Subject: Unmanned observation aircraft for our survey and fire-watch service

Hello,

We photograph land and watch for forest fires over country with no airfields. We need an unarmed, unmanned, petrol-driven fixed-wing observation aircraft, and would take about 40 a year with our partner services.

It normally carries two cameras that we supply. The zoom camera weighs 3.0 kg, is about 160 mm across and 160 mm long, and needs a clear view ahead. The survey camera weighs 4.4 kg, is a box of 164 x 96 x 134 mm with its lens standing 58 mm out below, and looks straight down. Later we want up to 15 kg of other equipment in their place. A flight lasts at least two and a half hours.

Our rail launcher lets go at 25 m/s and pushes with up to 8 g. We can make a new carriage to suit you. There is no runway to come back to, only rough ground, and the aircraft must fly again after landing. It must also come down safely if its main computer fails.

Please keep take-off mass under 100 kg, span under 4.5 m and length under 3.7 m. For our van it has to come apart into pieces no longer than 2.4 m, with hand tools. Gusts and turns load it to 4 g, and the controls must reach full throw at up to 45 m/s. It will stand in the sun at 40 °C.

This is a mid-priced working machine, neither a toy nor a showpiece. The firm that will build it makes light aircraft and field equipment. It works metal, wood and plastics, has moulding, printing and finishing in house, and buys castings, forgings, electronics and engines from the usual suppliers. It does not laminate composites.

Regards,
Head of flight operations

## Design

**What the flights ask**

My mass budget is 75 kg dry with both cameras. Fuel adds 7.5 kg and the heavier payload 7.6 kg, so it takes off at 90 kg. Three cases size the structure: 4 g in flight, 8 g along the rail, and 8 g upwards at touchdown.

**Keeping the view clear and the balance right**

1. *Twin-boom pusher.* An engine in the nose would put an 876 mm propeller in front of the lens. A pusher over a single boom would need its thrust line almost half a metre above that boom, so each throttle change would pitch the aircraft. Two booms at ±728 mm pass the propeller tips with about 250 mm to spare.

2. *A round fuselage, 252 mm across.* Taken as a sharp-edged box, the survey camera reaches √(82² + 58²) = 100 mm from the axis. The nose ring's opening has a radius of 104 mm, and ring, frames and skin need the rest.

3. *Payload ahead, engine behind.* The balance point moves from an estimated 47 % of the mean chord with the cameras to 26 % with 15 kg. About 7° of elevator trims that.

**Leaving the rail at 25 m/s**

4. *Wing of 2.28 m².* Its chord tapers from 665 mm at the centre to 472 mm at the tips, and its span is 4.0 m. With a lift coefficient of 1.3 it stalls at √(2 × 883 / (1.225 × 2.28 × 1.3)) = 22 m/s.

5. *Four steel spools under the wing.* 8 g on 90 kg is 7.1 kN, or 1.8 kN each. They sit 70 mm below the balance point and 159 mm apart, which adds 1.6 kN up or down on each. (At 84 kg, the estimated sum of the parts, these are 6.6 and 1.4 kN.) Solid lugs pass the load to frames, longerons and skin.

**A wing that comes off**

6. *Two plug-in wings.* A one-piece wing would be 4 m long. A 45 x 8 mm tube, bent to the 5.3° dihedral, joins them. I choose 6061 because it bends cold. At the lock-screw hole it yields at about 1.75 kN m. 4 g asks 45 × 9.81 × 4 × 0.84 m = 1.48 kN m, without the relief from wing and boom weight. With that relief I estimate 7 g, still to be tested.

7. *Torsion goes to the rear spar.* At touchdown each boom and half tail, an estimated 5.3 kg about 1.56 m aft, twists its wing by 5.3 × 78.5 × 1.56 = 650 N m. The aluminium root rib turns this into 650 / 0.16 = 4.1 kN on each spar. The wing bolts have wide holes and only keep the wing on.

8. *Boom tubes of 7075, 45 x 2 mm.* The same landing bends them by 470 N m at the rear block, about 195 MPa at the lock-screw hole against a yield of 503.

**Coming down on rough ground**

9. *Parachute and airbag.* A belly landing would slide at over 22 m/s across stones, and a net needs a crew and a site. A 100 kg parachute brings the aircraft down at about 5 m/s onto a bag 320 mm deep. That is 5² / 0.64 = 39 m/s² on average; I design for 8 g because the force is uneven.

10. *The launcher throws the pack upwards* with 250 J, so 2.9 kg leaves at up to 13 m/s. The hatch opens first, on two gas springs. The bridle's anchors at X 1110 and 1348 straddle the balance point with either payload.

11. *The propeller is parked level.* A blade reaches 438 mm below the axis and the belly only 126. The generator turns the stopped engine to its index.

12. *A second trigger* with its own sensors stops the engine, opens the hatch, and fires launcher and blower if the computer fails. Under the parachute it then parks the propeller too.

**Power and control**

13. *A 110 cc opposed twin, 7.8 kW at 6,000 rpm, drives directly.* Cruise at 30 m/s with a glide ratio of 10 takes 883 / 10 × 30 = 2.65 kW, about 4.4 kW at the shaft. The tank holds about 10 litres, or 7.5 kg. At 0.5 kg/kWh that lasts 3.4 h.

14. *One sealed servo type in all seven places*, 5 N m rated:

| Surface | Needs at 45 m/s | Linkage gives at full throw |
|---|---|---|
| Aileron | 3 N m | over 6 |
| Elevator | 8 N m | over 9 |
| Rudder | 4 N m | 5, direct |

15. *Leads and hoses.* Each wing root, boom root and the tailplane has one keyed connector with a loop of slack. The fuel hose has 200 mm spare, so the firewall draws off with the engine and bares the pump.

**Making 40 a year without laminating**

- Large skins: ABS, thermoformed in half shells. Aluminium sheet of 0.5 mm would weigh about the same but needs press tools for double curves. Ailerons and rudders have flat faces, so their skins are laser-cut and only the nose is bent hot.
- Cowl: polycarbonate, thermoformed, for the heat.
- Nose cone: spun aluminium.
- Ribs and bulkheads: mostly laser-cut plywood; aluminium where threads or large forces come in.
- Spars and booms: sawn aluminium tube.
- Hubs, pins and spools: turned. Blocks and lugs: milled.
- Tips, fairings, servo covers and the rudders' slanted end ribs: printed in resin, with no tool to pay for.
- Tank: rotomoulded HDPE.
- Bought: engine, propeller, servos, batteries, gas springs, recovery set, electronics, fasteners.

**Order of assembly**

1. Build the wing joiner, its blocks and the launch lugs between their frames.
2. Thread cradles, frames and tank on the longerons; bond bulkheads and floors.
3. Fit recovery gear, avionics, cameras and nose, then the side skins, airbag and spools.
4. Mount firewall, hatch, engine, cowl and propeller.
5. Build wings and booms on their tubes; close the skins, then add tips and fairings.
6. Plug in and slide on the wings, then the tail; lock both from below.

For the van, four lock screws free the tail and four bolts the wings. Servos in wings, fins and tailplane come out through flush covers.

**Check against the brief**

- Camera views ahead and down: no part of the aircraft stands before the glass dome or under the belly window. Whether the 28 mm dome and the 50 mm window cut the corners of the pictures must be worked out from both fields of view, then tested. The zoom camera is drawn tapering to a 22 mm lens; a plain cylinder of 160 x 160 mm would not fit. The buyer must confirm its outline, or the nose must grow.
- 15 kg payload: on paper it balances, trimmed by 7 of the elevator's 20°; to be weighed and flown. Its mounting in the nose is to be tested at 8 g. It must not fly with less than 7.4 kg in the nose.
- 2.5 h: 3.4 h on paper; to be tested.
- 25 m/s release: 22 m/s stall on paper, but 23 in air at 40 °C. That is close, so the assumed lift coefficient is to be tested before the first launch.
- 8 g launch: to be tested. It needs a new carriage, not drawn yet, with forks for the spools and room for the blades.
- 4 g: met at the joiner, 1.48 against 1.75 kN m; whole wing to be tested.
- Full throw at 45 m/s: on paper the servos have the torque, the elevator's with only about 15 % to spare; to be tested.
- Under 100 kg: 90 kg by budget; to be weighed.
- Span 4.01 m, length 3.32 m: met.
- Longest piece: met, the fuselage at 2.1 m; a 5 mm hex key takes it all apart.
- Landing and flying again: to be tested with either payload. With 15 kg the balance point lies about 120 mm ahead of the bag's usual middle at X 1265, and on a fixed bag the aircraft would rock onto its nose. The bag therefore has a second place for that payload, with its middle at 1265 − 120 = 1145, under the balance point. Hook-and-loop tape holds it in both: at 8 g on the rail it pulls with 0.525 × 78.5 = 41 N on some 360 cm². In the forward place the spare length of its sleeve folds into the cover, and a third drain opens behind the bag, as it covers the front one there. Fuel-proof tape closes whichever drain lies under it.
- Computer failure: covered by the second trigger, to be tested. Relay, launcher and blower take three switched outputs, and a propeller that isn't parked may break, so the trigger has a fourth for the parking command. It gives this once the propeller has run down. Near the ground there is no time for that, and a blade may still break. This stays open: drop tests must give the lowest height for a safe landing, and the buyer must say whether a new propeller after it will do.
- Sun at 40 °C: missed, and my main worry. A wing skin 30 °C above its bonding temperature wants to grow 1,740 × 0.00007 × 30 = 3.7 mm more than its spar. A 0.15 mm glue line cannot follow, so the skin is squeezed and may ripple. The half shells of booms, fins and tailplane also meet edge to edge, and such butt seams are weak. Wings, booms and tailplane therefore need skins of 0.5 mm aluminium sheet, which curve only one way and need no press tools, and all these seams a strip behind them. The satellite receiver must then move out from under the wing skin. Still to be worked out are what keeps so thin a sheet from buckling between the ribs, how its trailing edges close, how the strips pass ribs and formers, and where the receiver goes. Fuselage, fins and control surfaces keep their ABS, but a fuselage side outgrows its longerons by 740 × 0.00007 × 30 = 1.6 mm. How glue and skins bear this must be worked out, then tested at the same heat.
- Price: not costed; to be worked out for 40 a year before the release.

Also open: the tank cannot be taken out once the fuselage is bonded. Tank stop and firewall ring must be changed to let it out, and an opening added to pull its vent fitting first, which would catch on the frames; or the buyer must agree to do without.

All servos at peak with launcher and blower draw 15 A. If the bus diodes burn out, controls and parachute lose their power, so each carries the 20 A of its battery's fuse continuously. It is a transistor of 2 mΩ at most, switched as a diode, and gives off 20² × 0.002 = 0.8 W. On 6 cm² of the power board's copper, at about 40 °C per watt, it runs some 32 °C above the air in the bay; this is to be tested. Like the board's other small parts, the diodes aren't drawn.

The model that follows still has the ABS skins and butt seams, and the receiver under the wing skin. Next:

1. Work out, draw in and test the sheet skins and strips, work out and test the remaining ABS, test the diodes in the heat, and cost the aircraft; the release waits for all of these.
2. Test the landing on the bag's forward place before 15 kg is flown.

design.py (build123d, millimetres) builds the pieces and their assembly, and ends with product, the parts list, where each made piece names the folder of its shop programs. Its other words: bodies: what moves as one, the first standing still; joins: how the copies of a body hold; joints: a tree, each at 0 in the pose drawn; stops: copies that meet at the end of a range; loops: pins that close a linkage; cables: drawn only; order: each copy with the way it comes from, and how far; show: about six seconds of the product at work; stands: false if it is held, hung or bolted down; yearly: how many are made in a year; spec: the ratings, loads, sizes and flows of such a product; drives: what moves each axis; tools: tool points with their payload; balances: it walks, flies, swims or balances. Part 1 of 6:

FILE: design.py
"""Twin-boom pusher observation aircraft. X runs aft from the nose, Y to starboard, Z up from the fuselage's axis."""
import math
from functools import cache
from typing import NamedTuple

from build123d import *


LEFT, RIGHT = SIDES = (-1, 1)
UPPER, LOWER = 1, -1
AXIS_HEIGHT = 188.97  # the fuselage's axis over the lower propeller tip
BOND = 0.15  # glue line between a frame and its skin
SEAM = 0.095  # half the glue line where two half skins meet
JOINT = 0.3  # half the gap at a panel line
ROOT_GAP = 0.7  # where a skin runs up to another body
BLUNT, AILERON_BLUNT, RUDDER_BLUNT = 5, 9, 16  # trimmed off each trailing edge, so that it neither chips nor cuts

HULL_R, HULL_WALL = 126, 2
NOSE_ROWS = [(4, 17), (20, 37), (40, 52), (105, 81), (180, 105), (250, 120), (290, 124.8), (315, HULL_R)]  # x, radius
TIP_SEAM_X, CAP_X, NOSE_X, HATCH_END_X, FIREWALL_X, COWL_END_X = 38, 105, 315, 870, 1610, 1942
NOSE_WALL, DOME_R = 2, 14
HATCH_Z, HATCH_GAP, HATCH_END_GAP = 50, 1.6, 1
TAPER_X, TAPER_SIDE, TAPER_BELLY = 1370, 6, 20  # where the belly starts to rise, and what is lost by the firewall
COWL_SIDE_SLOPE, COWL_BELLY_SLOPE, COWL_DIP, COWL_HUMP = 0.072, 0.18, 0.03, 0.00019
COWL_LIP_X, COWL_LIP_R = 1905, 50
COWL_SCREW_X, COWL_PILOT, COWL_WASHER_T, COWL_SCREW_ANGLES = 1624, 2.2, 0.8, (-65, -22, 22, 65)
FRAME_R = HULL_R - HULL_WALL - BOND
PLY, THIN_PLY, THICK_PLY, FRAME_T, PLATE = 9, 6, 12, 3, 4
BAY_WALL_X, TANK_STOP_X = 574, 1494
MAIN_BULKHEAD_X = HATCH_END_X - THICK_PLY / 2
LONGERON_W, LONGERON_WALL, LONGERON_BEND_R, UPPER_LONGERON, LOWER_LONGERON = 14, 1.5, 5000, 10, -50  # square, bonded to the skin at these angles
LONGERON_R = math.sqrt(FRAME_R ** 2 - (LONGERON_W / 2) ** 2) - LONGERON_W / 2
LOOM_D, BAY_LOOM, MAIN_LOOM, TANK_LOOM, FIREWALL_LOOM = 26, (88, -42), (54, 72), (34, 100), (80, 22)  # y, z
FLOOR_Z, FLOOR_HALF, TAB_Y, TAB_W, TAB_L, SLIT_W = -72, 96, 45, 30, 4, 9
NOSE_SCREWS, NOSE_DOWELS = ([(113 * math.cos(math.radians(a)), 113 * math.sin(math.radians(a))) for a in angles] for angles in ((48, 70, 110, 132), (205, 335)))  # the screws lie above the hatch's sill
NOSE_DOWEL_D, NOSE_DOWEL_L, DOWEL_PLAY = 5, 12, 0.1
NOSE_POST_D, NOSE_POST_L, NOSE_POST_TAP, NOSE_POSTS = 16, 137, 15, [(-50, 70), (50, 70), (-70, -50), (70, -50)]
SURVEY_L, SURVEY_W, SURVEY_H, SURVEY_Z, SURVEY_FOOT, SURVEY_SCREWS = 130, 164, 96, 10, 4, [(-45, 40), (45, 40), (0, -26)]  # the survey camera, between the posts
SURVEY_LENS = [(76, -78), (56, -96)]  # diameter and lower end of its barrel and its hood, which pass through the nose's ring
WINDOW_X, WINDOW_D, WINDOW_T = NOSE_X - SURVEY_FOOT - SURVEY_L / 2, 50, 5  # in the belly of the nose, under that lens
CAMERA_PLATE_T, CAMERA_LEAD, CAMERA_R, CAMERA_SCREWS = 6, (0, 86), 74, [(y, z) for y in (-74, 74) for z in (-33, 33)]
CAMERA_X = NOSE_X - NOSE_POST_L - CAMERA_PLATE_T
TANK_X, TANK_L, TANK_R, TANK_HALF, TANK_TOP, TANK_EDGE, TANK_WALL = 884, 602, 100, 96, 16, 15, 3
TANK_ROOM, CRADLE_X, CRADLE_T = 4, (950, 1125, 1300), 20  # the frames' gap round the tank, and the foam that it lies in
FEED, VENT = (0, -76), (920, -40)  # y and z on the tank's aft end; x and y on the front of its roof, which is dry in the launch and the climb
FILLER, FILLER_D, VENT_OUTLET = (1060, -13), 20, (1030, -35)  # x and z to starboard; x and angle to port; both under the wing
FILLER_SEAL_D, FILLER_SEAL_L, FILLER_NECK = 26, 8, 22
PORT_D, GROMMET_T, STEM_D = 14, 2, 10  # the tank's ports
SLEEVE_D = 19  # the hole for a cable's rubber sleeve
SKID_X, SKID_W, SKID_T, SKID_BEND_R = (330, 1600), 25, 3, 1450
AIRBAG_X, AIRBAG_W, AIRBAG_T, AIRBAG_INLET = (960, 1570), 100, 17, (800, 14, 45)  # folded flat under the balance point; where its inlet sleeve starts, and the y of its edges
AIRBAG_SHIFT, BAG_TAPE_Y, BAG_TAPE_T = 120, (20, 50), 1.5  # how much further forward it lies with the full payload, and the loop tape that holds it there
BLOWER_AT, BLOWER_HOSE_Y, BLOWER_HOSE_D = (822, 0), 22, 14
SPOOL_ANGLE, SPOOL_SEAT_R, SPOOL_D, SPOOL_NECK_D, SPOOL_BORE, SPOOL_FOOT, SPOOL_NECK, SPOOL_RIM = -5, 123, 22, 16, 8.1, 4, 8, 3  # under the wing, for the forks of the launcher's carriage
LAUNCH_LUG_R, LAUNCH_LUG_BELOW, LAUNCH_LUG_SCREWS = 102, 22, [(112, -13), (112, 13)]  # along the spool's axis from the fuselage's, and across it
DRAIN_D, BAY_DRAIN = 8, (560, -81)  # the drain of the forward bay, at x and angle
DRAIN_X, DRAIN_L, LIMBER_D = (920, 1465, 1583), 12, 12  # the drains at both ends of the fuel bay and behind the airbag's forward place, and the notches that lead to them
PITOT_AT, PITOT_D, RELEASE_ANGLE = (348, -31), 8, -12  # the air data probe, and the latch's hand release, low to starboard
TEAR_W, TEAR_X, TEAR_END_R, TEAR_END_Z = 8, 1350, 12.5, HULL_R + 6  # the slot in the top seam for the parachute's bridle
BRIDLE_D, BRIDLE_Z, BRIDLE_SLEEVE_D, BRIDLE_SLEEVE_WALL, CHEEK_Y, CHEEK_TOP, CHEEK_TENON, CHEEK_NOSE_R = 6, 106, 12, 2.5, 8, 116, 16, 12
BRIDLE_ANCHORS = [(1110, 96), (1348, BRIDLE_Z)]  # x, z; the balance point lies between them with every payload
SEAM_STRIP_W = 24  # inside the top seam, behind the slot
RING_T, RING_R, RING_LUG_R, RING_ANGLES = 6, 96, 7, (-70, -20, 20, 70)  # the firewall's ring

# Avionics bay
TRAY_X, TRAY_HALF, TRAY_Z = (350, 550), 75, 26
TRAY_POSTS = [(x, y) for x in (358, 542) for y in (-67, 67)]
BATTERY_X, BATTERY_L, BATTERY_W, BATTERY_H, CHOCK_W = 359, 180, 60, 88, 84  # the two packs lie side by side, midway between their chocks
STRAP_X, STRAP_W, STRAP_T = (395, 510), 25, 1.5
UNIT_L, UNIT_W, UNIT_H, UNIT_EAR = 60, 44, 26, 36  # the case of the electronic units, and where its screws are
COMPUTER_AT, RADIO_AT, AERIAL_AT = (396, -26), (396, 26), (342, -22)
TRIGGER_AT, TRIGGER_SIZE, TRIGGER_EAR = (404, -62), (44, 22, 18), 28  # the parachute's second trigger
WELL_X, WELL_Z, WELL_Y, WELL_D, WELL_WALL = {"charge socket": 384, "master switch": 426, "ignition switch": 468, "arming switch": 510}, -36, 86, 36, 4  # sunk into the starboard side
BOARD_X, BOARD_L, BOARD_W, BOARD_T, STANDOFF_H = 496, 100, 120, 1.6, 8
BOARD_HOLES = [(x, y) for x in (-45, 45) for y in (-42, 42)]
SWITCH_PADS = 6
BOARD_PLUGS = {"main battery": (44, -12), "regulator": (44, -27), "backup battery": (44, 12), "charge socket": (44, 28), "left wing": (22, -52), "right wing": (22, 52),
               "latch": (-32, -52), "launcher": (-18.5, -52), "blower": (-5, -52), "engine": (-12, 52), "computer": (-43, 0), "camera": (-44, -32.5), "radio": (-44, 32.5),
               "main switch": (23, -12), "backup switch": (23, 12), "ignition switch": (-12, 27), "arming switch": (17, 26), "trigger": (29.5, -33.3)}
WALL_PILOT = 2.5
PUMP_Z, ENGINE_UNITS = -48, {"Regulator": -42, "Ignition unit": 42}  # z on the firewall's front; y on the engine plate, in the cooling air
LAUNCHER_X, LAUNCHER_W, LAUNCHER_TOP, LAUNCHER_WALL, LAUNCHER_PAD = (591, 834), 138, 85, 1.5, 8
LAUNCHER_SCREWS, SPRING_CASE_X, SPRING_CASE_W, SPRING_CASE_H = [(-45, 70), (45, 70)], (620, 770), 80, 34
CHUTE_R, CHUTE_PLAY, CHUTE_THROW = 119, 0.5, 500
SAFING_AT, SAFING_D = (700, 30), 4  # on the ground a flagged pin goes up through the belly here, and blocks the launcher's sear
BLOWER_LEAD, BLOWER_LEAD_D = (-50, -97), 8

# Hatch
HATCH_PIVOT, HATCH_SWING = (110, 39), 85  # y, z
HATCH_RIB_R, HINGE_STANDOFF, HINGE_D, GOOSENECK_R, GOOSENECK_T, TAIL_REACH, TAIL_ANGLE = 110, 4, 8, (15, 23), 5, 38, 215
HINGE_BUSH_D, HINGE_BORE, STOP_PIN_D, STOP_PIN_L = 12, 5.2, 8, 16
STRUT_REACH, STRUT_ANGLE, STRUT_FOOT = 23.5, 195, (19, -54)  # a gas spring's eye on the gooseneck, and its other on the bulkhead
STRUT_BUSH_D, STRUT_PIN_D, STRUT_BORE, STRUT_STANDOFF = 10, 6, 4.2, 5
STRUT_FLANGE_D, STRUT_FLANGE_T = 25, 3  # of the foot's bush, on the plywood
LATCH_AT, LATCH_REACH, LATCH_SWING = (-82, 30), 36, 60
LATCH_SLOT, LATCH_BEARS, LATCH_RAMP = 6, 38.1, 2  # the hook's slot, the radius that holds the pin, and the lead-in that draws the hatch down
RELEASE_EYE, RELEASE_D = (20, 7), 2  # where the hand release's cord is tied to the hook
DRIVER_HOLE_D = 10  # in the goosenecks, over the nose's screws

# Gas springs of the hatch: the two give 3.5 N m with it shut, and hold it on its stop with 3.9
GAS_SPRING_L = 145  # length extended, between the eyes' middles
GAS_SPRING_STROKE = 40  # stroke
GAS_SPRING_ROD = 6  # rod diameter
GAS_SPRING_TUBE = 15  # tube diameter
GAS_SPRING_BODY = 70  # tube length
GAS_SPRING_PIN = 6.1  # hole in the eye
GAS_SPRING_EYE = 12  # eye's outer diameter
GAS_SPRING_T = 6  # eye's thickness
GAS_SPRING_END = 16  # eye's middle to its shoulder

# Servo, one type for all axes
SERVO_CASE_X, SERVO_W, SERVO_BELOW, SERVO_ABOVE, SERVO_EAR_T = (-42, 14), 24, 34, 14, 3
SERVO_SCREWS = [(x, y) for x in (-47, 19) for y in (-7, 7)]
SERVO_SHOULDER, SERVO_SHAFT_D, SERVO_FLATS, SERVO_SOCKET_X = 15, 8, 6, -25
ARM_FACE = SERVO_SHOULDER + PLATE
SHORT_ARM, LONG_ARM, LINK_L, BALL_W, ROD_END_L = 11, 28, 125, 6, 21
ROD_D, ROD_THREAD_L, ROD_GRIP, ROD_CHAMFER = 6, 12, 7, 0.4
TORQUE_TUBE_D, TORQUE_TUBE_WALL, BUSH_D, LUG_R, SLOT_W = 10, 1.5, 12, 9.5, 12
COVER_W, COVER_T, COVER_R, COVER_LEDGE = 92, 3.5, 6, 6  # the flush covers that the servos are changed through
INSERT_D, INSERT_L, SINK_D, SINK_DEPTH = 4, 4, 6.72, 0.2  # knurled insert M3, bonded in; the head of ISO 10642 M3, and how far it lies under the skin

SPAR_X, SPAR_Z, DIHEDRAL, INCIDENCE = 1190, 51, 5.3, 3.7
SEMI_SPAN, TIP_CAP_Y, WING_WALL = 2009, 1858, 1.5
SPAR_RISE, SPAR_D, SPAR_WALL, SPAR_Y = 17, 50, 2.3, 74
REAR_SPAR, REAR_SPAR_D, REAR_SPAR_WALL, REAR_SPAR_Y = (160, 14), 20, 2.5, 72
REAR_SLEEVE_D, REAR_SLEEVE_L = 25, 324  # doubles the rear spar from its root to the inner rib
SPAR_HUB_D, SPAR_HUB_WAIST, SPAR_HUB_FLANGE, SPAR_HUB_BOLT_R, SPAR_PIN_D, FITTED_M6 = 80, 58, 10, 33, 8, 6.1  # the hubs that pass the tail's moment into the main spar and out of it
ROOT_HUB_L, ROOT_COLLAR_D, ROOT_COLLAR_L, ROOT_PIN_L, ROOT_PIN_ANGLES = 62, 70, 16, 12, (60, 120, 240, 300)  # the angles count from below
BOOM_PIN_L, BOOM_PIN_PITCH = 60, 20
JOINER_D, JOINER_WALL, JOINER_REACH, JOINER_BEND_R = 45, 8, 340, 500
WING_BOLT_Y, WING_BOLT_HOLE_D = (163, 181), 7  # ISO 273 coarse: the bolts keep the wing on, and leave its torsion to the rear spar
BLOCK_W, BLOCK_H, BLOCK_T, BLOCK_SCREW, BLOCK_Y = 62, 58, 24, 20, 60
BLOCK_CHAMFER, BLOCK_TAP, BORE_PLAY, SOCKET_PLAY, FITTED_M4 = 0.8, 10.5, 0.1, 0.3, 4.1  # a socket takes drawn tube as it comes
REAR_BLOCK_W, REAR_BLOCK_H, REAR_BLOCK_T, REAR_BLOCK_SCREW, REAR_BLOCK_Y = 36, 46, 20, 17, 88
RIB_Y = {"root": 140, "inner": 400, "middle": 620, "outer": 970}
ROOT_WINDOWS, ROOT_RIM = [(185, 255), (265, 340)], 10  # behind the rear spar
SERVO_RIB_Y, HINGE_RIB_Y, TIP_RIB_Y = 1284, 1568, TIP_CAP_Y - THIN_PLY
TIP_CAP_WALL = 3
TIP_JOINT_X = 94  # a tip is longer than the printer: its two pieces are bonded here, and the joint is filled and painted over
NOSE_TUBE_D, NOSE_TUBE_RISE = 18, 0.6  # behind the seam of the leading edge
STRINGER_W, STRINGER_H, STRINGER_L, STRINGER_Y, STRINGER_SHARES = 6, 12, 510, (147, 772), (0.08, 0.18, 0.29, 0.4, 0.52, 0.64)  # under the upper skin
NAVIGATOR_AT, NAVIGATOR_SIZE = (-140, 18), (44, 14, 28)  # compass and satellite receiver, on the left root rib
CAP_TAIL = 1.6  # the trailing edge of a printed cap
WING_LOOM_X, LIGHTENING_AT, LAMP_Y, TIP_ROUND = 80, (-80, 15), 1990, 8
CONNECTOR_D, CONNECTOR_THREAD_L, CONNECTOR_FRONT, CONNECTOR_BACK, PANEL_NUT = 14, 11, 26, 10, (17, 3)  # M14 x 1; its nut's flats and height
AILERON_HINGE, AILERON_Y, AILERON_HORN, HORN_T, HORN_R = (210, 9), (1291, 1850), 14, 8, 9
SHROUD = 9  # a fixed skin ends this far ahead of its hinge

# Booms and tail
BOOM_Y, BOOM_Z, TAIL_WALL = 728, 127, 1.2
BOOM_X, BOOM_R = (1582, 2966), (52, 28.2)
FAIRING_X, FAIRING_WALL, FAIRING_NOSE_Z, FAIRING_SKIRT = 1294, 2.6, 22, 90  # a piece of its own, like the caps of fin and boom
BOOM_TUBE_WALL, BOOM_TUBE_X, BOOM_BLOCK_X = 2, (1486, 2884), (1500, 1606)
BOOM_PLUG_L, BOOM_PLUG_BORE, BOOM_PLUG_FLOOR, BOOM_PLUG_HOLE = 154, 25, 6, 14.25
BOOM_RIB_T, BOOM_RIB_DIP, BOOM_RIB_DIP_R, BOOM_WINDOW = 5, (1440, -15), 60, (228, 39)  # where the rib rises through the upper skin, and the window there
BOOM_RIB = [(1146, -34), (1146, 18), (1166, 31), (1210, 30), (1300, 17), (1350, 7), BOOM_RIB_DIP, (1484, 26), (1620, 26), (1620, -26), (1550, -26), (1480, -51), (1166, -48)]
FORMER_X = {"front": 1640, "middle": 2000, "rear": 2360}
FIN_CAP_ROWS = [(0, 0, 1), (9, 3, 0.93), (17, 11, 0.75), (23, 24, 0.48), (26, 42, 0.22)]  # rise, setback of the nose, share of the thickness
FIN_CAP_HOLLOW = [(0, 6, 360, 26), (9, 10, 340, 22), (20, 25, 360, 6)]  # rise, setback, chord and thickness
FIN_CAP_JOINT_X = 3106  # like a wing's tip, the cap is printed in two pieces
BOOM_CAP_ROWS = [(0, BOOM_R[1], 0), (45, 27, 1), (90, 25.5, 2.7), (130, 24, 4.6), (162, 22, 7), (188, 19, 10), (208, 15, 14.3), (223, 9.5, 20), (234, 2.5, 27)]  # length, radius, rise: its back runs level, and its belly sweeps up to the tip
CAP_WALL, CAP_SPIGOT = 1.8, 12  # of the boom's hollow cap
FIN_BLEND_Z, FIN_BLEND_EASE, FIN_BLEND_RUN, FIN_BLEND_SHARE = 181, 13, 2.3, 0.3  # the fin's nose bends forward about this height, over this ease, to this run for its fall; the share of the chord that follows it
FIN_NECK, FIN_WINDOW_X = 14.5, (2700, 2946)  # where the fin's frames rise through the boom's skin
FIN_FRAMES = {"front": (2716, 400), "rear": (2878, 650)}  # x, top
FIN_COLLAR_D, FIN_COLLAR_L = 55, 12  # on the boom's tube, against each of those frames
RUDDER_X, RUDDER_Z, RUDDER_RAKE, RUDDER_GAP, RUDDER_RIB_T = 2982, (278, 734), 22, 4, 8
RUDDER_HINGES = {"lower": 45, "middle": 240, "upper": 425}  # along the hinge
RUDDER_SERVO_S, RUDDER_TUBE_END = -61, 488
COUPLER_T, COUPLER_REACH, COUPLER_SLOT_W, COUPLER_FLOOR, COUPLER_PIN = 12, 13, 10, 3.5, 8
FIN_POST_D, FIN_POST_U, FIN_POST_S = 12, -36, (35, 440)
TAIL_X, TAIL_Z, TAIL_CHORD = 2632, 216, 455 + BLUNT
TAIL_SPARS, TAIL_SPAR_D, TAIL_SPAR_HALF, TAIL_PIN_D, TAIL_PIN_L, TAIL_SCREW_Y = (105, 229), 25, 700, 14, 70, 670
SADDLE_W, SADDLE_H, SADDLE_END, SADDLE_BAR, SADDLE_BOSS_D, SADDLE_SCREW, FITTED_M5 = 15, 42, 14, 10, 24, 15, 5.1
TAIL_LOOM = (167, -11)
ELEVATOR_HINGE, ELEVATOR_END, ELEVATOR_LUG_Y, ELEVATOR_HORN = 300, 686, 344, 48

# Engine and propeller
MOUNT_Z, BUFFER_D, BUFFER_H, FACE_T, ENGINE_PLATE_T = 10, 40, 30, 0.5, 5
SPREADER_D, SPREADER_T = 24, 5  # under the buffers' screws, on the plywood
BUFFERS = [(y, MOUNT_Z + z) for y in (-55, 55) for z in (-55, 55)]
SNUBBERS, SNUBBER_D, SNUBBER_TAP = [(-20, 66), (20, 66)], 14, 15
SNUBBER_BUSH_D, SNUBBER_BUSH_L, SNUBBER_CAP_D, SNUBBER_PAD_T = 18, 15, 36, 3  # their rubber
SNUBBER_GAP, SNUBBER_END_GAP, SNUBBER_RIM = 5, 3, 9  # full torque and weight move the engine plate 1.1 across them and 0.4 along them
ENGINE_POSTS = [(y, z) for y in (-32, 32) for z in (-32, 32)]
ENGINE_PLATE_X = FIREWALL_X + FACE_T + BUFFER_H
ENGINE_X, ENGINE_FLANGE_T, CYLINDER_X, CYLINDER_D, HEAD_D, HEAD_Y = 1820, 8, (1946, 1962), 70, 56, 100
HEAD_T, HEAD_CORNER_R, HEAD_BOSS_D, HEAD_BOLT_D, HEAD_BOLT_PITCH, HEAD_RELIEF = 11, 14, 34, 7, 38, 3  # the square cylinder heads, with the boss and the four bolts that stand on them
PICK_UP_AT, PICK_UP_D = (1790, 45), 10  # the ignition's pick-up, on the flywheel's housing
THROTTLE_AT, THROTTLE_FACE_Y, THROTTLE_SWING, THROTTLE_SCREWS = (1895, 62), -16, 37.5, [(1812, 54), (1812, 72)]
PROP_X, PROP_R, PROP_PITCH, PROP_ANGLE, HUB_R, HUB_L, PILOT_D, HUB_BOLT_R, CLAMP_T = 2028, 438, 460, 24.8, 30, 30, 16, 21, 3
BLADE_ROWS = [(18, 32, 20), (78, 40, 17), (138, 51, 13), (198, 58, 10), (258, 57, 8), (318, 50, 6.5), (378, 38, 4.5), (PROP_R, 13, 2)]  # radius, chord, thickness

# Standard parts
PITCH = {3: 0.5, 4: 0.7, 5: 0.8, 6: 1, 8: 1.25}  # ISO metric coarse
CLEAR = {3: 3.4, 4: 4.5, 5: 5.5, 6: 6.6, 8: 9}  # ISO 273 medium
HEAD = {3: 5.5, 4: 7, 5: 8.5, 6: 10, 8: 13}  # ISO 4762
NUT = {3: (5.5, 2.4, 4), 4: (7, 3.2, 5), 5: (8, 4.7, 6.2), 6: (10, 5.2, 7), 8: (13, 6.8, 8), 12: (18, 6, None)}  # across flats, height, height with a nylon insert
WASHER = {3: (7, 0.5), 4: (9, 0.8), 5: (10, 1), 6: (12, 1.6)}  # ISO 7089
BUTTON = {4: (7.6, 2.2), 5: (9.5, 2.75), 8: (14, 4.4)}  # ISO 7380
GROMMET_GRIP = 0.6  # a rubber sleeve's size over its laser-cut hole
SEAL_GRIP = 2  # that of a seal in the firewall, which squeezes it onto its leads by an eighth of its wall
THIN_TUBE, LOCK_HOLE_D, TAIL_HOLE_D = 1, 6.2, 5.2  # the wall of the light tubes; the holes that lock screws pass
EDGE = 0.5  # the chamfer on turned ends
SLIP = 0.2  # a laser-cut hole over the tube that is bonded in it

BASE = (Align.CENTER, Align.CENTER, Align.MIN)
HANGING = (Align.CENTER, Align.CENTER, Align.MAX)
X, Y, Z = Vector(1, 0, 0), Vector(0, 1, 0), Vector(0, 0, 1)


# ---------------------------------------------------------------- Shapes of the skin

def sin(degrees):
    return math.sin(math.radians(degrees))


def cos(degrees):
    return math.cos(math.radians(degrees))


def steps(first, last, count):
    return [first + (last - first) * k / count for k in range(count + 1)]


def between(x, xs, values):
    """The value at x on the straight line through two stations."""
    return values[0] + (values[1] - values[0]) * (x - xs[0]) / (xs[1] - xs[0])


def solve(function, low, high):
    """Where the function passes zero between low and high."""
    rising = function(high) > function(low)
    for _ in range(40):
        middle = (low + high) / 2
        low, high = (low, middle) if (function(middle) > 0) == rising else (middle, high)
    return middle


def smooth(points):
    return Edge.make_spline([Vector(p) for p in points], parameters=list(range(len(points))))


class Panel(NamedTuple):
    """A straight-tapered flying surface with a NACA four-digit thickness: x along the chord, y along the span."""
    span: tuple
    noses: tuple
    chords: tuple
    thickness: float
    camber: float = 0

    def nose(self, y):
        return between(y, self.span, self.noses)

    def tail(self, y):
        return self.nose(y) + between(y, self.span, self.chords)

    def point(self, y, f, inset=0, face=UPPER):
        """x and height over the chord, at the fraction f squared of the chord, inset from that face."""
        def outside(f):
            u, chord = f * f, self.tail(y) - self.nose(y)
            half = 5 * self.thickness * (0.2969 * f - 0.126 * u - 0.3516 * u ** 2 + 0.2843 * u ** 3 - 0.1036 * u ** 4)
            return self.nose(y) + chord * u, chord * (half + face * self.camber * u * (1 - u) * (2 + 3.375 * (1 - u)))
        (x, z), (x0, z0), (x1, z1) = outside(f), outside(f - 1e-5), outside(f + 1e-5)
        run = math.hypot(x1 - x0, z1 - z0)
        return x + inset * (z1 - z0) / run, z - inset * (x1 - x0) / run

    def fraction(self, x, y, inset=0, face=UPPER):
        return solve(lambda f: self.point(y, f, inset, face)[0] - x, 0, 1.02)

    def height(self, x, y, inset=0, face=UPPER):
        return self.point(y, self.fraction(x, y, inset, face), inset, face)[1]

    def curve(self, y, inset, face=UPPER):
        """One face of the section, from seam to seam."""
        ends = [solve(lambda f: self.point(y, f, inset, face)[1] - SEAM, 0.5, end) for end in (0, 1.02)]
        return Wire([smooth([(x, y, z) for x, z in (self.point(y, f, inset, face) for f in steps(*ends, 24))])])

    def outline(self, y, inset=0, depth=5, rounded=False):
        """The whole section, drawn in XY, cut off square or rounded where its tail has thinned to depth."""
        end = solve(lambda x: self.height(x, y, inset, UPPER) + self.height(x, y, inset, LOWER) - depth, (self.nose(y) + self.tail(y)) / 2, self.tail(y))
        upper, lower = (smooth([(x, face * z) for x, z in (self.point(y, f, inset, face) for f in steps(0, self.fraction(end, y, inset, face), 24))]) for face in (UPPER, LOWER))
        tail = Edge.make_three_point_arc(lower @ 1, (lower @ 1 + upper @ 1 + X * 0.85 * depth) / 2, upper @ 1) if rounded else Edge.make_line(lower @ 1, upper @ 1)
        return Face(Wire([lower, tail, upper]))


class BlendedPanel(Panel):
    """A fin whose nose is drawn forward at the root, so that it flows into the boom's back."""

    @staticmethod
    def reach(y):
        return FIN_BLEND_RUN * FIN_BLEND_EASE * math.log(1 + math.exp((FIN_BLEND_Z - y) / FIN_BLEND_EASE))

    def point(self, y, f, inset=0, face=UPPER):
        def outside(y, f):
            (x, z), share = Panel.point(self, y, f), min(f * f / FIN_BLEND_SHARE, 1)
            return Vector(x - self.reach(y) * (1 - 3 * share ** 2 + 2 * share ** 3), z)
        along = (outside(y, f + 1e-4) - outside(y, f - 1e-4)).normalized()
        inward = Vector(along.Y, -along.X)
        lean, sweep = (outside(y + 0.5, f) - outside(y - 0.5, f)).dot(inward), (self.nose(1) - self.nose(0)) * inward.X
        return tuple(outside(y, f) + inward * inset * max(math.hypot(1, lean) / math.hypot(1, sweep), 1))[:2]


class Flap(NamedTuple):
    """A control surface, hinged on the Y axis: a round nose, and flat faces that run out at the trailing edge."""
    span: tuple
    radii: tuple
    chords: tuple

    def tail(self, y):
        return between(y, self.span, self.chords)

    def curve(self, y, inset):
        """One face of the section, from seam to seam."""
        radius = between(y, self.span, self.radii)
        slope, r = math.degrees(math.asin(radius / between(y, self.span, self.chords))), radius - inset
        tangent = (r * sin(slope), y, r * cos(slope))
        nose = Edge.make_three_point_arc((-math.sqrt(r * r - SEAM ** 2), y, SEAM), (-r * cos(45), y, r * sin(45)), tangent)
        return Wire([nose, Edge.make_line(tangent, ((r - SEAM * cos(slope)) / sin(slope), y, SEAM))])

    def sheet_curve(self, y, inset):
        """The same for a skin that is cut square from sheet: it ends where its inner face reaches the seam."""
        nose, face = self.curve(y, inset).order_edges()
        return Wire([nose, Edge.make_line(face @ 0, face @ 0 + (face % 0) * self.curve(y, TAIL_WALL).order_edges()[1].length)])

    def outline(self, y, inset, depth=4):
        """The whole section, drawn in XY, cut off square where its tail has thinned to depth."""
        radius = between(y, self.span, self.radii)
        slope, r = math.degrees(math.asin(radius / between(y, self.span, self.chords))), radius - inset
        x, z, end = r * sin(slope), r * cos(slope), (r - depth / 2 * cos(slope)) / sin(slope)
        wedge = Wire.make_polygon([(x, -z), (end, -depth / 2), (end, depth / 2), (x, z)], close=False)
        return Face(Wire([Edge.make_three_point_arc((x, z), (-r, 0), (x, -z)), *wedge.edges()]))


WING = Panel((0, SEMI_SPAN), (-235, -143), (665 + BLUNT, 472 + BLUNT), 0.15, 0.03)
FIN = Panel((150, 738), (2522, 2898), (628 + BLUNT, 412 + BLUNT), 0.085)
BLENDED_FIN = BlendedPanel(*FIN)
TAILPLANE = Panel((-BOOM_Y, BOOM_Y), (0, 0), (TAIL_CHORD, TAIL_CHORD), 0.11)


def on_rudder(s, u=0):
    """x and z of the point s along the rudder's hinge and u behind it."""
    return RUDDER_X + s * sin(RUDDER_RAKE) + u * cos(RUDDER_RAKE), RUDDER_Z[0] + s * cos(RUDDER_RAKE) - u * sin(RUDDER_RAKE)


def tapered_flap(span, depth, chord):
    """Both ends have one wedge angle, so that its faces are flat and its skins unroll."""
    share = sum(map(depth, span)) / sum(map(chord, span))
    return Flap(span, tuple(share * chord(y) for y in span), tuple(map(chord, span)))


AILERON = tapered_flap(AILERON_Y, lambda y: (WING.height(AILERON_HINGE[0], y) + WING.height(AILERON_HINGE[0], y, 0, LOWER)) / 2 - 1.4,
                       lambda y: WING.tail(y) - AILERON_HINGE[0] + AILERON_BLUNT - BLUNT)
AILERON_DROOP = math.degrees(math.atan2(AILERON_HINGE[1], sum(AILERON.chords) / 2))
ELEVATOR = Flap((PLATE / 2 + BOND, ELEVATOR_END), (TAILPLANE.height(ELEVATOR_HINGE, 0) - 0.6,) * 2, (TAIL_CHORD - ELEVATOR_HINGE,) * 2)
RUDDER_SPAN = (-12, 560)
RUDDER = tapered_flap(RUDDER_SPAN, lambda s: FIN.height(*on_rudder(s)) - 0.3,
                      lambda s: solve(lambda u: on_rudder(s, u)[0] - FIN.tail(on_rudder(s, u)[1]), 0, 300) + RUDDER_BLUNT - BLUNT)


def hull(x, inset=0):
    """Half width, bottom and top of the fuselage's elliptic section behind the nose."""
    taper = (min(max(x, TAPER_X), FIREWALL_X) - TAPER_X) / (FIREWALL_X - TAPER_X)
    cowl = max(x - FIREWALL_X, 0)
    shrink = COWL_LIP_R - math.sqrt((COWL_LIP_R - inset) ** 2 - max(x - COWL_LIP_X, 0) ** 2)
    return (HULL_R - TAPER_SIDE * taper ** 2 - COWL_SIDE_SLOPE * cowl - shrink,
            -HULL_R + TAPER_BELLY * taper ** 2 + COWL_BELLY_SLOPE * cowl + shrink,
            HULL_R - COWL_DIP * cowl + COWL_HUMP * cowl ** 2 - shrink)


def hull_point(x, angle, inset=0):
    """x, height and distance from the centre plane of the hull, at an angle above its widest line."""
    half, bottom, top = hull(x, inset)
    return Vector(x, (top + bottom) / 2 + (top - bottom) / 2 * sin(angle), half * cos(angle))


def hull_normal(x, angle):
    return (hull_point(x + 0.1, angle) - hull_point(x - 0.1, angle)).cross(hull_point(x, angle + 0.1) - hull_point(x, angle - 0.1)).normalized()


def hull_curve(x, inset):
    """The port half of the hull's section, from seam to seam: y is up and z is outward."""
    seam = math.degrees(math.acos(SEAM / hull(x, inset)[0]))
    return Wire([smooth([hull_point(x, angle, inset) for angle in steps(-seam, seam, 28)])])


def round_curve(x, r):
    """Half a round section, from seam to seam."""
    seam = math.degrees(math.acos(SEAM / r))
    return Wire([smooth([(x, r * sin(angle), r * cos(angle)) for angle in steps(-seam, seam, 28)])])


def boom_radius(x):
    return between(x, BOOM_X, BOOM_R)


def boom_back(x, y):
    """The height of the boom or its cap, y from their centre plane."""
    rows = [(BOOM_X[0] - BOOM_X[1], BOOM_R[0], 0), *BOOM_CAP_ROWS]
    first, last = next(pair for pair in zip(rows, rows[1:]) if x - BOOM_X[1] < pair[1][0] or pair[1] == rows[-1])
    radius, rise = (between(x - BOOM_X[1], (first[0], last[0]), (first[k], last[k])) for k in (1, 2))
    return BOOM_Z + rise + math.sqrt(max(radius ** 2 - y ** 2, 0))


class Shell(NamedTuple):
    """A half skin that lies on its seam, the XY plane: its section, the stations of that, its wall, and what is trimmed off."""
    curve: object
    stations: list
    wall: float
    trims: list = []


def skin(shell):
    with BuildPart() as part:
        sections = []
        for station in shell.stations if len(shell.stations) > 2 else steps(*shell.stations, 6):
            outer, inner = shell.curve(station, 0), shell.curve(station, shell.wall)
            sections.append(Face(Wire([*outer.edges(), Edge.make_line(outer @ 1, inner @ 1), *inner.edges(), Edge.make_line(inner @ 0, outer @ 0)])))
        loft(sections)
        for trim in shell.trims:
            extrude(Pos(0, 0, -5) * trim, amount=2 * HULL_R, dir=Z, mode=Mode.SUBTRACT)
    return part.part


def other_hand(part):
    with BuildPart() as mirrored:
        add(part.mirror(Plane.XZ))
    return mirrored.part


def window(corners, radius):
    """A cut-out with rounded corners."""
    with BuildSketch() as sketch:
        Polygon(*corners, align=None)
        fillet(sketch.vertices(), radius)
    return sketch.face()


def box_window(x0, x1, y0, y1, radius):
    return window([(x0, y0), (x1, y0), (x1, y1), (x0, y1)], radius)


def round_window(x, y, d):
    return Face(Wire.make_circle(d / 2, Plane((x, y, 0))))


def beyond(line, far_y, ahead=20):
    """All that lies between a trim line and far_y."""
    edge = smooth(line)
    first, last = edge @ 0 - (edge % 0) * 25, edge @ 1 + (edge % 1) * 25
    rest = Wire.make_polygon([edge @ 1, last, (last.X + 20, last.Y), (last.X + 20, far_y), (first.X - ahead, far_y), (first.X - ahead, first.Y), first, edge @ 0], close=False)
    return Face(Wire([edge, *rest.edges()]))


def blunt(surface, first, last):
    """The feather edge of a panel or flap, between two stations."""
    return Face(Wire.make_polygon([(surface.tail(y) + dx, y) for y, dx in ((first, -BLUNT), (first, 200), (last, 200), (last, -BLUNT))]))


def at(origin, z_dir=Z, x_dir=None):
    return Plane(origin=Vector(origin), x_dir=x_dir, z_dir=z_dir).location


def point_in(frame, x, y, z):
    return (frame * Pos(x, y, z)).position


def way_in(frame, direction):
    return point_in(frame, *direction) - frame.position


def wing_frame(side):
    return Pos(SPAR_X, 0, SPAR_Z) * Rot(X=side * DIHEDRAL) * Rot(Y=INCIDENCE) * Pos(0, 0, -SPAR_RISE)


def boom_frame(side):
    """On the boom's axis, leaning with the wing."""
    return Pos(0, side * BOOM_Y, BOOM_Z) * Rot(X=side * DIHEDRAL)


def rudder_frame(side):
    """x aft, y up the hinge, z to port."""
    return at((RUDDER_X, side * BOOM_Y, RUDDER_Z[0]), -Y, (cos(RUDDER_RAKE), 0, -sin(RUDDER_RAKE)))


BOOM_STATION = BOOM_Y * cos(DIHEDRAL) + (BOOM_Z - SPAR_Z) * sin(DIHEDRAL)  # along the spar
REAR_SPAR_X = point_in(wing_frame(RIGHT), REAR_SPAR[0], 0, REAR_SPAR[1]).X
SPOOL_X = (SPAR_X, REAR_SPAR_X)
ELEVATOR_SERVO_X, ELEVATOR_SERVO_Y = ELEVATOR_HINGE - math.sqrt(LINK_L ** 2 - (ELEVATOR_HORN - LONG_ARM) ** 2), SERVO_SHOULDER + PLATE / 2
AILERON_SERVO = (AILERON_HINGE[0] - LINK_L, AILERON_HINGE[1] - AILERON_HORN + SHORT_ARM)
THROTTLE_SERVO = (THROTTLE_AT[0] - LINK_L, THROTTLE_AT[1])


class Cover(NamedTuple):
    """A servo's cover in a half skin that lies on its seam: its middle and length, its frame's lap and depth, and how far it is turned."""
    panel: Panel
    face: int
    wall: float
    middle: tuple
    length: float
    lap: float = 5
    depth: float = 8.5
    turn: float = 0

    def surface(self, x, y):
        return Vector(x, y, self.panel.height(x, y, 0, self.face))

    @property
    def place(self):
        """It touches the skin at the middle, and z points out."""
        x, y = self.middle
        along, across = (self.surface(x + cos(a), y + sin(a)) - self.surface(x - cos(a), y - sin(a)) for a in (self.turn, self.turn + 90))
        return at(self.surface(x, y), along.cross(across), along)

    def corners(self, inset=0):
        return [(u * (COVER_W / 2 - inset), v * (self.length / 2 - inset)) for u, v in ((-1, -1), (1, -1), (1, 1), (-1, 1))]

    @property
    def window(self):
        return window([tuple(point_in(self.place, u, v, 0))[:2] for u, v in self.corners()], COVER_R)

    @property
    def screws(self):
        """The tops of their heads."""
        points = [(u, v, point_in(self.place, u, v, 0)) for u, v in self.corners(COVER_LEDGE)]
        return [Pos(u, v, self.surface(p.X, p.Y).Z - p.Z - SINK_DEPTH) for u, v, p in points]

    def under(self, inset):
        """All that lies deeper than inset under the skin's face."""
        curves = [self.panel.curve(self.middle[1] + dy, inset, self.face) for dy in (-90, 0, 90)]
        return self.place.inverse() * Solid.make_loft([Wire([*c.edges(), Edge.make_line(c @ 1, c @ 0)]) for c in curves])


FIN_COVER_AT = (RUDDER_SERVO_S - 3, sum(SERVO_CASE_X) / 2)  # along the rudder's hinge and behind it
WING_COVER = Cover(WING, LOWER, WING_WALL, (AILERON_SERVO[0] + sum(SERVO_CASE_X) / 2 + 3, SERVO_RIB_Y - 56), 84, lap=9, depth=9.5)
TAIL_COVER = Cover(TAILPLANE, LOWER, TAIL_WALL, (ELEVATOR_SERVO_X + sum(SERVO_CASE_X) / 2, 68), 90)
FIN_COVER = Cover(FIN, UPPER, TAIL_WALL, on_rudder(*FIN_COVER_AT), 90, turn=-RUDDER_RAKE)


# ---------------------------------------------------------------- Formed skins

def barrel_shell(gap):
    half = (HATCH_END_X - NOSE_X) / 2 - gap
    return Shell(lambda x, inset: round_curve(x, HULL_R - inset), [-half, half], HULL_WALL)


def hull_spot(x, angle):
    """On the left half as it lies on its seam: z points out of the skin."""
    return at(hull_point(x, angle), hull_normal(x, angle), X.cross(hull_normal(x, angle)).cross(-hull_normal(x, angle)))


def forward_holes(side):
    """Place and size, as they would lie on the left half."""
    drilled = [(hull_spot(*BAY_DRAIN), DRAIN_D)]
    if side == RIGHT:
        drilled += [(at((x, WELL_Z, math.sqrt(HULL_R ** 2 - WELL_Z ** 2)), Z), WELL_D) for x in WELL_X.values()]
        drilled += [(hull_spot(*PITOT_AT), PITOT_D + SLIP), (hull_spot(RELEASE_X, RELEASE_ANGLE), 2 * RELEASE_D + 1)]
        drilled += [(at((BLOWER_AT[0], -HULL_R, BLOWER_HOSE_Y), -Y), BLOWER_HOSE_D + 1)]
        drilled += [(at((SAFING_AT[0], -math.sqrt(HULL_R ** 2 - SAFING_AT[1] ** 2), SAFING_AT[1]), -Y), 2 * SAFING_D)]
    return [(Pos(-(NOSE_X + HATCH_END_X) / 2, 0, 0) * place, d) for place, d in drilled]


def centre_holes(side):
    return [(hull_spot(x, SPOOL_ANGLE), SPOOL_D + 1) for x in SPOOL_X] + [(hull_spot(*VENT_OUTLET), 6.5)] * (side == LEFT)


def skin_holes(drilled):
    for place, d in drilled:
        with Locations(place):
            Cylinder(d / 2, d + 2 * PLY, mode=Mode.SUBTRACT)


def forward_side(side):
    with BuildPart() as part:
        add(skin(barrel_shell(JOINT)))
        split(bisect_by=Plane((0, HATCH_Z - HATCH_GAP / 2, 0), z_dir=-Y))
        skin_holes(forward_holes(side))
    return part.part


def make_left_forward_side():
    return forward_side(LEFT)


def make_right_forward_side():
    return other_hand(forward_side(RIGHT))


def make_hatch():
    with BuildPart() as part:
        add(skin(barrel_shell(HATCH_END_GAP)))
        split(bisect_by=Plane.XY.offset(HATCH_Z + HATCH_GAP / 2))
    return part.part


def centre_shell(side):
    ways = [((0, SPAR_RISE), SPAR_D + 8), (REAR_SPAR, REAR_SLEEVE_D + 8), ((WING_LOOM_X, SPAR_RISE), LOOM_D)]
    holes = [(point_in(wing_frame(RIGHT), x, 110, z), d) for (x, z), d in ways]
    drains = [box_window(x - DRAIN_L / 2, x + DRAIN_L / 2, -HULL_R - 20, hull(x + DRAIN_L / 2, HULL_WALL + 1)[1], 5) for x in DRAIN_X]
    filler = [round_window(*FILLER, FILLER_SEAL_D)] * (side == RIGHT)
    return Shell(hull_curve, steps(HATCH_END_X + JOINT, FIREWALL_X - JOINT, 24), HULL_WALL, drains + filler + [round_window(p.X, p.Z, d) for p, d in holes])


def centre_side(side):
    with BuildPart() as part:
        add(skin(centre_shell(side)))
        with BuildSketch():
            with Locations(((HATCH_END_X + TEAR_X) / 2, TEAR_END_Z)):
                SlotCenterToCenter(TEAR_X - HATCH_END_X, 2 * TEAR_END_R)
        extrude(amount=TEAR_W / 2, mode=Mode.SUBTRACT)
        skin_holes(centre_holes(side))
    return part.part


def make_left_centre_side():
    return centre_side(LEFT)


def make_right_centre_side():
    return other_hand(centre_side(RIGHT))

def cowl_shell():
    stations = steps(FIREWALL_X + FACE_T + JOINT, COWL_LIP_X - 45, 14) + [COWL_LIP_X + d for d in (-30, -17, -6, 3, 11, 18, 24, 29, 33.5)] + [COWL_END_X]
    cylinder_notch = box_window(COWL_LIP_X - 5, COWL_END_X + 60, -90, CYLINDER_D / 2 + 10, 25)
    air_inlet = window([(x, hull(x)[1] + rise) for x, rise in ((1690, -30), (1800, -30), (1800, 8), (1690, 8))], 8)
    return Shell(hull_curve, stations, HULL_WALL, [cylinder_notch, air_inlet])


def cowl_screws():
    """On the left half as it lies on its seam: z points out of the skin."""
    return [at(hull_point(COWL_SCREW_X, angle), hull_normal(COWL_SCREW_X, angle)) for angle in COWL_SCREW_ANGLES]


@cache
def make_left_cowl():
    with BuildPart() as part:
        add(skin(cowl_shell()))
        with Locations(*cowl_screws()):
            Cylinder(CLEAR[3] / 2, 10, mode=Mode.SUBTRACT)
    return part.part


def make_right_cowl():
    return other_hand(make_left_cowl())


def wing_shell(face):
    """The upper skin of the right wing, or the lower skin of the left one turned over."""
    inset = WING_WALL if face == UPPER else 0

    def meets_hull(f):
        def outside(y):
            x, z = WING.point(y, f, inset, face)
            p = point_in(wing_frame(RIGHT), x, y, face * z)
            half, bottom, top = hull(p.X, -ROOT_GAP)
            return math.hypot(p.Y / half, (2 * p.Z - top - bottom) / (top - bottom)) - 1
        y = solve(outside, 20, 200)
        return WING.point(y, f, inset, face)[0], y + 2 * inset * (1 - f) ** 10
    trims = [beyond([meets_hull(f) for f in steps(0.08, 1, 20)], -40),
             box_window(AILERON_HINGE[0] - SHROUD, 500, AILERON_Y[0] - 2, TIP_CAP_Y + 40, 8), blunt(WING, 0, AILERON_Y[0] + 10)]
    if face == UPPER:
        trims.append(box_window(BOOM_WINDOW[0], 500, BOOM_STATION - BOOM_WINDOW[1], BOOM_STATION + BOOM_WINDOW[1], 10))  # for the boom ribs, under the fairing
    else:
        trims += [box_window(-8, 8, WING_BOLT_Y[0] - 8, WING_BOLT_Y[1] + 8, 7), round_window(boom_screw_x(), BOOM_STATION, 18), WING_COVER.window]  # to reach the bolts and the servo
    return Shell(lambda y, inset: WING.curve(y, inset, face), [50, TIP_CAP_Y - JOINT], WING_WALL, trims)


def boom_screw_x():
    """Where the front lock screw of the boom passes the lower skin, in the wing's frame."""
    return (BOOM_BLOCK_X[0] - SPAR_X + (SPAR_RISE + 10) * sin(INCIDENCE)) / cos(INCIDENCE)


@cache
def make_right_upper_wing_skin():
    return skin(wing_shell(UPPER))


def make_left_upper_wing_skin():
    return other_hand(make_right_upper_wing_skin())


@cache
def make_left_lower_wing_skin():
    return skin(wing_shell(LOWER))


def make_right_lower_wing_skin():
    return other_hand(make_left_lower_wing_skin())


def hinge_slot(y):
    """Lets a hinge lug into a control surface's nose."""
    return box_window(-50, -3, y - SLOT_W / 2, y + SLOT_W / 2, 3.5)


def aileron_shell():
    return Shell(AILERON.sheet_curve, AILERON.span, TAIL_WALL, [hinge_slot(HINGE_RIB_Y + THIN_PLY / 2)])


@cache
def make_aileron_skin_a():
    """The right aileron's top, and the left one's bottom."""
    return skin(aileron_shell())


@cache
def make_aileron_skin_b():
    return other_hand(make_aileron_skin_a())


def elevator_shell():
    half = (ELEVATOR.span[1] - ELEVATOR.span[0]) / 2
    return Shell(ELEVATOR.curve, [-half, half], TAIL_WALL, [hinge_slot(0), blunt(ELEVATOR, -half - 30, half + 30)])


@cache
def make_elevator_skin():
    return skin(elevator_shell())


def rudder_end(z, way):
    """What lies above (way 1) or below (way -1) the level z, in the rudder's frame."""
    corners = [(u, (z + rise - RUDDER_Z[0] + u * sin(RUDDER_RAKE)) / cos(RUDDER_RAKE)) for u, rise in ((-50, 0), (260, 0), (260, way * 130), (-50, way * 130))]
    return Face(Wire.make_polygon(corners))


def rudder_shell():
    edges = [rudder_end(RUDDER_Z[0], -1), rudder_end(RUDDER_Z[1], 1)]
    return Shell(RUDDER.sheet_curve, RUDDER.span, TAIL_WALL, edges + [hinge_slot(s + THIN_PLY / 2) for s in RUDDER_HINGES.values()])


@cache
def make_port_rudder_skin():
    return skin(rudder_shell())


@cache
def make_starboard_rudder_skin():
    return other_hand(make_port_rudder_skin())


def tailplane_shell(face):
    def meets_fin(x):
        half = TAILPLANE.height(min(max(x, 0), TAIL_CHORD), 0)
        return x, BOOM_Y - ROOT_GAP - max(FIN.height(TAIL_X + x, TAIL_Z + z) for z in (-half, half))
    line = [meets_fin(x) for x in steps(0, TAIL_CHORD, 11)]
    trims = [beyond([(x, side * y) for x, y in line], side * (BOOM_Y + 40)) for side in SIDES]
    trims += [box_window(ELEVATOR_HINGE - SHROUD, TAIL_CHORD + 40, -ELEVATOR_END - 2, ELEVATOR_END + 2, 3.5), blunt(TAILPLANE, -BOOM_Y - 30, BOOM_Y + 30)]
    if face == LOWER:
        trims += [box_window(ELEVATOR_SERVO_X - 26, ELEVATOR_SERVO_X + 54, -5, 14, 5), TAIL_COVER.window]  # for the servo, its arm and its rod
        trims += [round_window(x, side * TAIL_SCREW_Y, 12) for x in TAIL_SPARS for side in SIDES]  # to reach the lock screws
    return Shell(TAILPLANE.curve, TAILPLANE.span, TAIL_WALL, trims)


def make_upper_tailplane_skin():
    return skin(tailplane_shell(UPPER))


def make_lower_tailplane_skin():
    return skin(tailplane_shell(LOWER))


def boom_shell():
    under_fin = window([(x, boom_radius(x) - 5) for x in FIN_WINDOW_X] + [(x, 70) for x in FIN_WINDOW_X[::-1]], 4)
    lock_screw = box_window(BOOM_BLOCK_X[1] - 8, BOOM_BLOCK_X[1] + 8, -80, -49, 4)
    return Shell(lambda x, inset: round_curve(x, boom_radius(x) - inset), BOOM_X, TAIL_WALL, [under_fin, lock_screw])


@cache
def make_port_boom_skin():
    with BuildPart() as part:
        with BuildSketch():
            Polygon(*[(x, boom_radius(x) - inset) for inset, way in ((TAIL_WALL, 1), (0, -1)) for x in BOOM_X[::way]], align=None)
        revolve(axis=Axis.X, revolution_arc=180)
        split(bisect_by=Plane.XY.offset(SEAM))
        for trim in boom_shell().trims:
            extrude(Pos(0, 0, -5) * trim, amount=2 * HULL_R, dir=Z, mode=Mode.SUBTRACT)
    return part.part


@cache
def make_starboard_boom_skin():
    return other_hand(make_port_boom_skin())


def fin_shell(inner):
    def meets_boom(f):
        z = solve(lambda z: z - ROOT_GAP - boom_back(*BLENDED_FIN.point(z, f, TAIL_WALL)), BOOM_Z, BOOM_Z + 60)
        return BLENDED_FIN.point(z, f, TAIL_WALL)[0], z
    (x0, z0), (x1, z1) = on_rudder(-RUDDER_GAP / cos(RUDDER_RAKE) - SHROUD * math.tan(math.radians(RUDDER_RAKE)), -SHROUD), on_rudder(560, -SHROUD)
    trims = [beyond([meets_boom(f) for f in steps(0.1, 1, 15)], 90, ahead=80), window([(x0, z0), (3400, z0), (3400, z1), (x1, z1)], 4), blunt(FIN, BOOM_Z - 20, RUDDER_Z[0] + 10)]
    if inner:  # for the tailplane's pins and its lead, and the rudder's servo
        trims += [round_window(TAIL_X + x, TAIL_Z, TAIL_SPAR_D) for x in TAIL_SPARS] + [round_window(TAIL_X + TAIL_LOOM[0], TAIL_Z + TAIL_LOOM[1], 22), FIN_COVER.window]
    stations = [between(share ** 2 + share / 2, (0, 1.5), (BOOM_Z + 10, FIN.span[1] - JOINT)) for share in steps(0, 1, 24)]  # close together in the blend
    return Shell(BLENDED_FIN.curve, stations, TAIL_WALL, trims)


@cache
def make_left_outer_fin_skin():
    return skin(fin_shell(inner=False))


def make_right_outer_fin_skin():
    return other_hand(make_left_outer_fin_skin())


@cache
def make_right_inner_fin_skin():
    return skin(fin_shell(inner=True))


def make_left_inner_fin_skin():
    return other_hand(make_right_inner_fin_skin())


# ---------------------------------------------------------------- Features that many pieces have

def pairs(*points):
    """Each point, and its twin across the centre plane."""
    return [(side * y, z) for y, z in points for side in SIDES]


def polar(radius, angle, about=(0, 0)):
    return about[0] + radius * cos(angle), about[1] + radius * sin(angle)


def radial(angle, radius, z):
    """On a round piece that stands on the Z axis, facing outward."""
    return at((*polar(radius, angle), z), (*polar(1, angle), 0))


def wall_holes(drilled, depth):
    """Places and sizes; each goes down from its z = 0, through one wall."""
    for place, d in drilled:
        with Locations(place):
            Cylinder(d / 2, depth, align=HANGING, mode=Mode.SUBTRACT)


def holes(d, *places):
    with Locations(*places):
        Circle(d / 2, mode=Mode.SUBTRACT)


def opening(x0, x1, y0, y1, radius):
    with Locations(((x0 + x1) / 2, (y0 + y1) / 2)):
        RectangleRounded(x1 - x0, y1 - y0, radius, mode=Mode.SUBTRACT)


def tapped_holes(size, depth, *places):
    """Blind, down from the z = 0 of each place, with the drill's run beyond the thread."""
    with Locations(*places):
        Cylinder(size / 2, depth, align=HANGING, mode=Mode.SUBTRACT)
        Cylinder(round(size - PITCH[size] + 0.001, 1) / 2, depth + 1.5 * PITCH[size], align=HANGING, mode=Mode.SUBTRACT)


def servo_seat(place, screw_d=3):
    """The window for a servo's case, and the holes for its ears."""
    with Locations(place):
        opening(SERVO_CASE_X[0] - 0.3, SERVO_CASE_X[1] + 0.3, -SERVO_W / 2 - 0.3, SERVO_W / 2 + 0.3, 2)
        holes(screw_d, *SERVO_SCREWS)


def servo_socket():
    """The hole with two flats that takes a servo's shaft."""
    with BuildSketch() as sketch:
        Circle(SERVO_SHAFT_D / 2 + 0.05)
        Rectangle(2 * SERVO_SHAFT_D, SERVO_FLATS + 0.1, mode=Mode.INTERSECT)
    return sketch.face()


def tube(d, wall, length):
    with BuildPart() as part:
        Cylinder(d / 2, length, align=BASE)
        Cylinder(d / 2 - wall, length, align=BASE, mode=Mode.SUBTRACT)
    return part.part


def station(x):
    """Across the fuselage at x: its x is to starboard, its y up, its z aft."""
    return Plane.YZ.offset(x).location


def on(frame, points, z=0, way=1):
    """Places at the level z of a frame, facing along its z or against it."""
    return [frame * Pos(x, y, z) * Rot(X=180 * (way < 0)) for x, y in points]


def mirrored_place(place):
    return at(*[Vector(v.X, -v.Y, v.Z) for v in (place.position, way_in(place, Z), way_in(place, X))])


def across(place):
    return place.position.Y, place.position.Z


# ---------------------------------------------------------------- Nose

NOSE_LINE = Edge.make_spline([Vector(row) for row in NOSE_ROWS])
NOSE_BAND_X, NOSE_CONE_X = (CAP_X - JOINT, TIP_SEAM_X + JOINT), (NOSE_X, CAP_X + JOINT)  # rear and front rim
NOSE_RING_R, NOSE_SPIGOT, NOSE_LAP, NOSE_EDGE = 104, 8, 10, 0.3
CAMERA_SOCKET, SURVEY_PLUG = 32, (22, SURVEY_Z + SURVEY_H / 2, -55)


def nose_curve(x0, x1, inset=0):
    def point(t):
        way = NOSE_LINE % t
        return NOSE_LINE @ t + Vector(way.Y, -way.X) * inset
    return [tuple(point(t))[:2] for t in steps(*(solve(lambda t: point(t).X - x, 0, 1) for x in (x0, x1)), 10)]


def nose_line(base, first, inset=0):
    """Radius and height from the station first back to the station base, on which the piece stands."""
    return [(r, base - x) for x, r in nose_curve(first, base, inset)]


TIP_SHOULDER_X = TIP_SEAM_X + JOINT - BOND
TIP_LINE = [(r, z + 2 * JOINT) for r, z in nose_line(TIP_SHOULDER_X - 2 * JOINT, NOSE_ROWS[0][0])]
TIP_GROOVE_R, TIP_SPIGOT_R = TIP_LINE[-1][0] - 2 * JOINT, round(nose_curve(TIP_SEAM_X + JOINT, CAP_X, NOSE_WALL)[0][1] - SLIP, 1)
TIP_BORE = [(TIP_SPIGOT_R - 3, -NOSE_SPIGOT), (TIP_SPIGOT_R - 3, 0), (DOME_R - 2, TIP_LINE[0][1] - 4), (DOME_R - 2, TIP_LINE[0][1])]


def make_nose_tip():
    """Its spigot centres it in the band, and its shoulder is bonded to the rim."""
    with BuildPart() as part:
        with BuildSketch(Plane.XZ):
            with BuildLine():
                Spline(TIP_LINE)
                Polyline(TIP_LINE[-1], (TIP_GROOVE_R, 2 * JOINT), (TIP_GROOVE_R, 0), (TIP_SPIGOT_R, 0), (TIP_SPIGOT_R, -NOSE_SPIGOT), *TIP_BORE, TIP_LINE[0])
            make_face()
        revolve(axis=Axis.Z)
    return part.part


def nose_shell(base, first, inset=0, wall=NOSE_WALL):
    outside, inside = nose_line(base, first, inset), nose_line(base, first, inset + wall)
    with BuildPart() as part:
        with BuildSketch(Plane.XZ):
            with BuildLine():
                for line in (outside, inside):
                    Spline(line)
                for end in (0, -1):
                    Line(outside[end], inside[end])
            make_face()
        revolve(axis=Axis.Z)
    return part.part


def make_nose_band():
    return nose_shell(*NOSE_BAND_X)


def window_seat():
    """On the belly of the cone as it stands on its rear rim, where x is the aircraft's z; z points out of the skin."""
    (x0, r0), (x1, r1) = (nose_curve(WINDOW_X + dx, NOSE_X)[0] for dx in (-1, 1))
    return at((-(r0 + r1) / 2, 0, NOSE_X - WINDOW_X), (x0 - x1, 0, r1 - r0))


def make_nose_cone():
    with BuildPart() as part:
        add(nose_shell(*NOSE_CONE_X))
        chamfer(part.faces().sort_by(Axis.Z)[0].outer_wire().edges(), NOSE_EDGE)
        skin_holes([(window_seat(), WINDOW_D)])
    return part.part


def make_window():
    """Bonded in the cone; its outer face is z = 0."""
    with BuildPart() as part:
        Cylinder((WINDOW_D - SLIP) / 2, WINDOW_T, align=HANGING)
    return part.part


def make_nose_joiner():
    """Bonded behind the seam between band and cone."""
    return nose_shell(CAP_X + NOSE_LAP, CAP_X - NOSE_LAP, NOSE_WALL + BOND, FRAME_T)
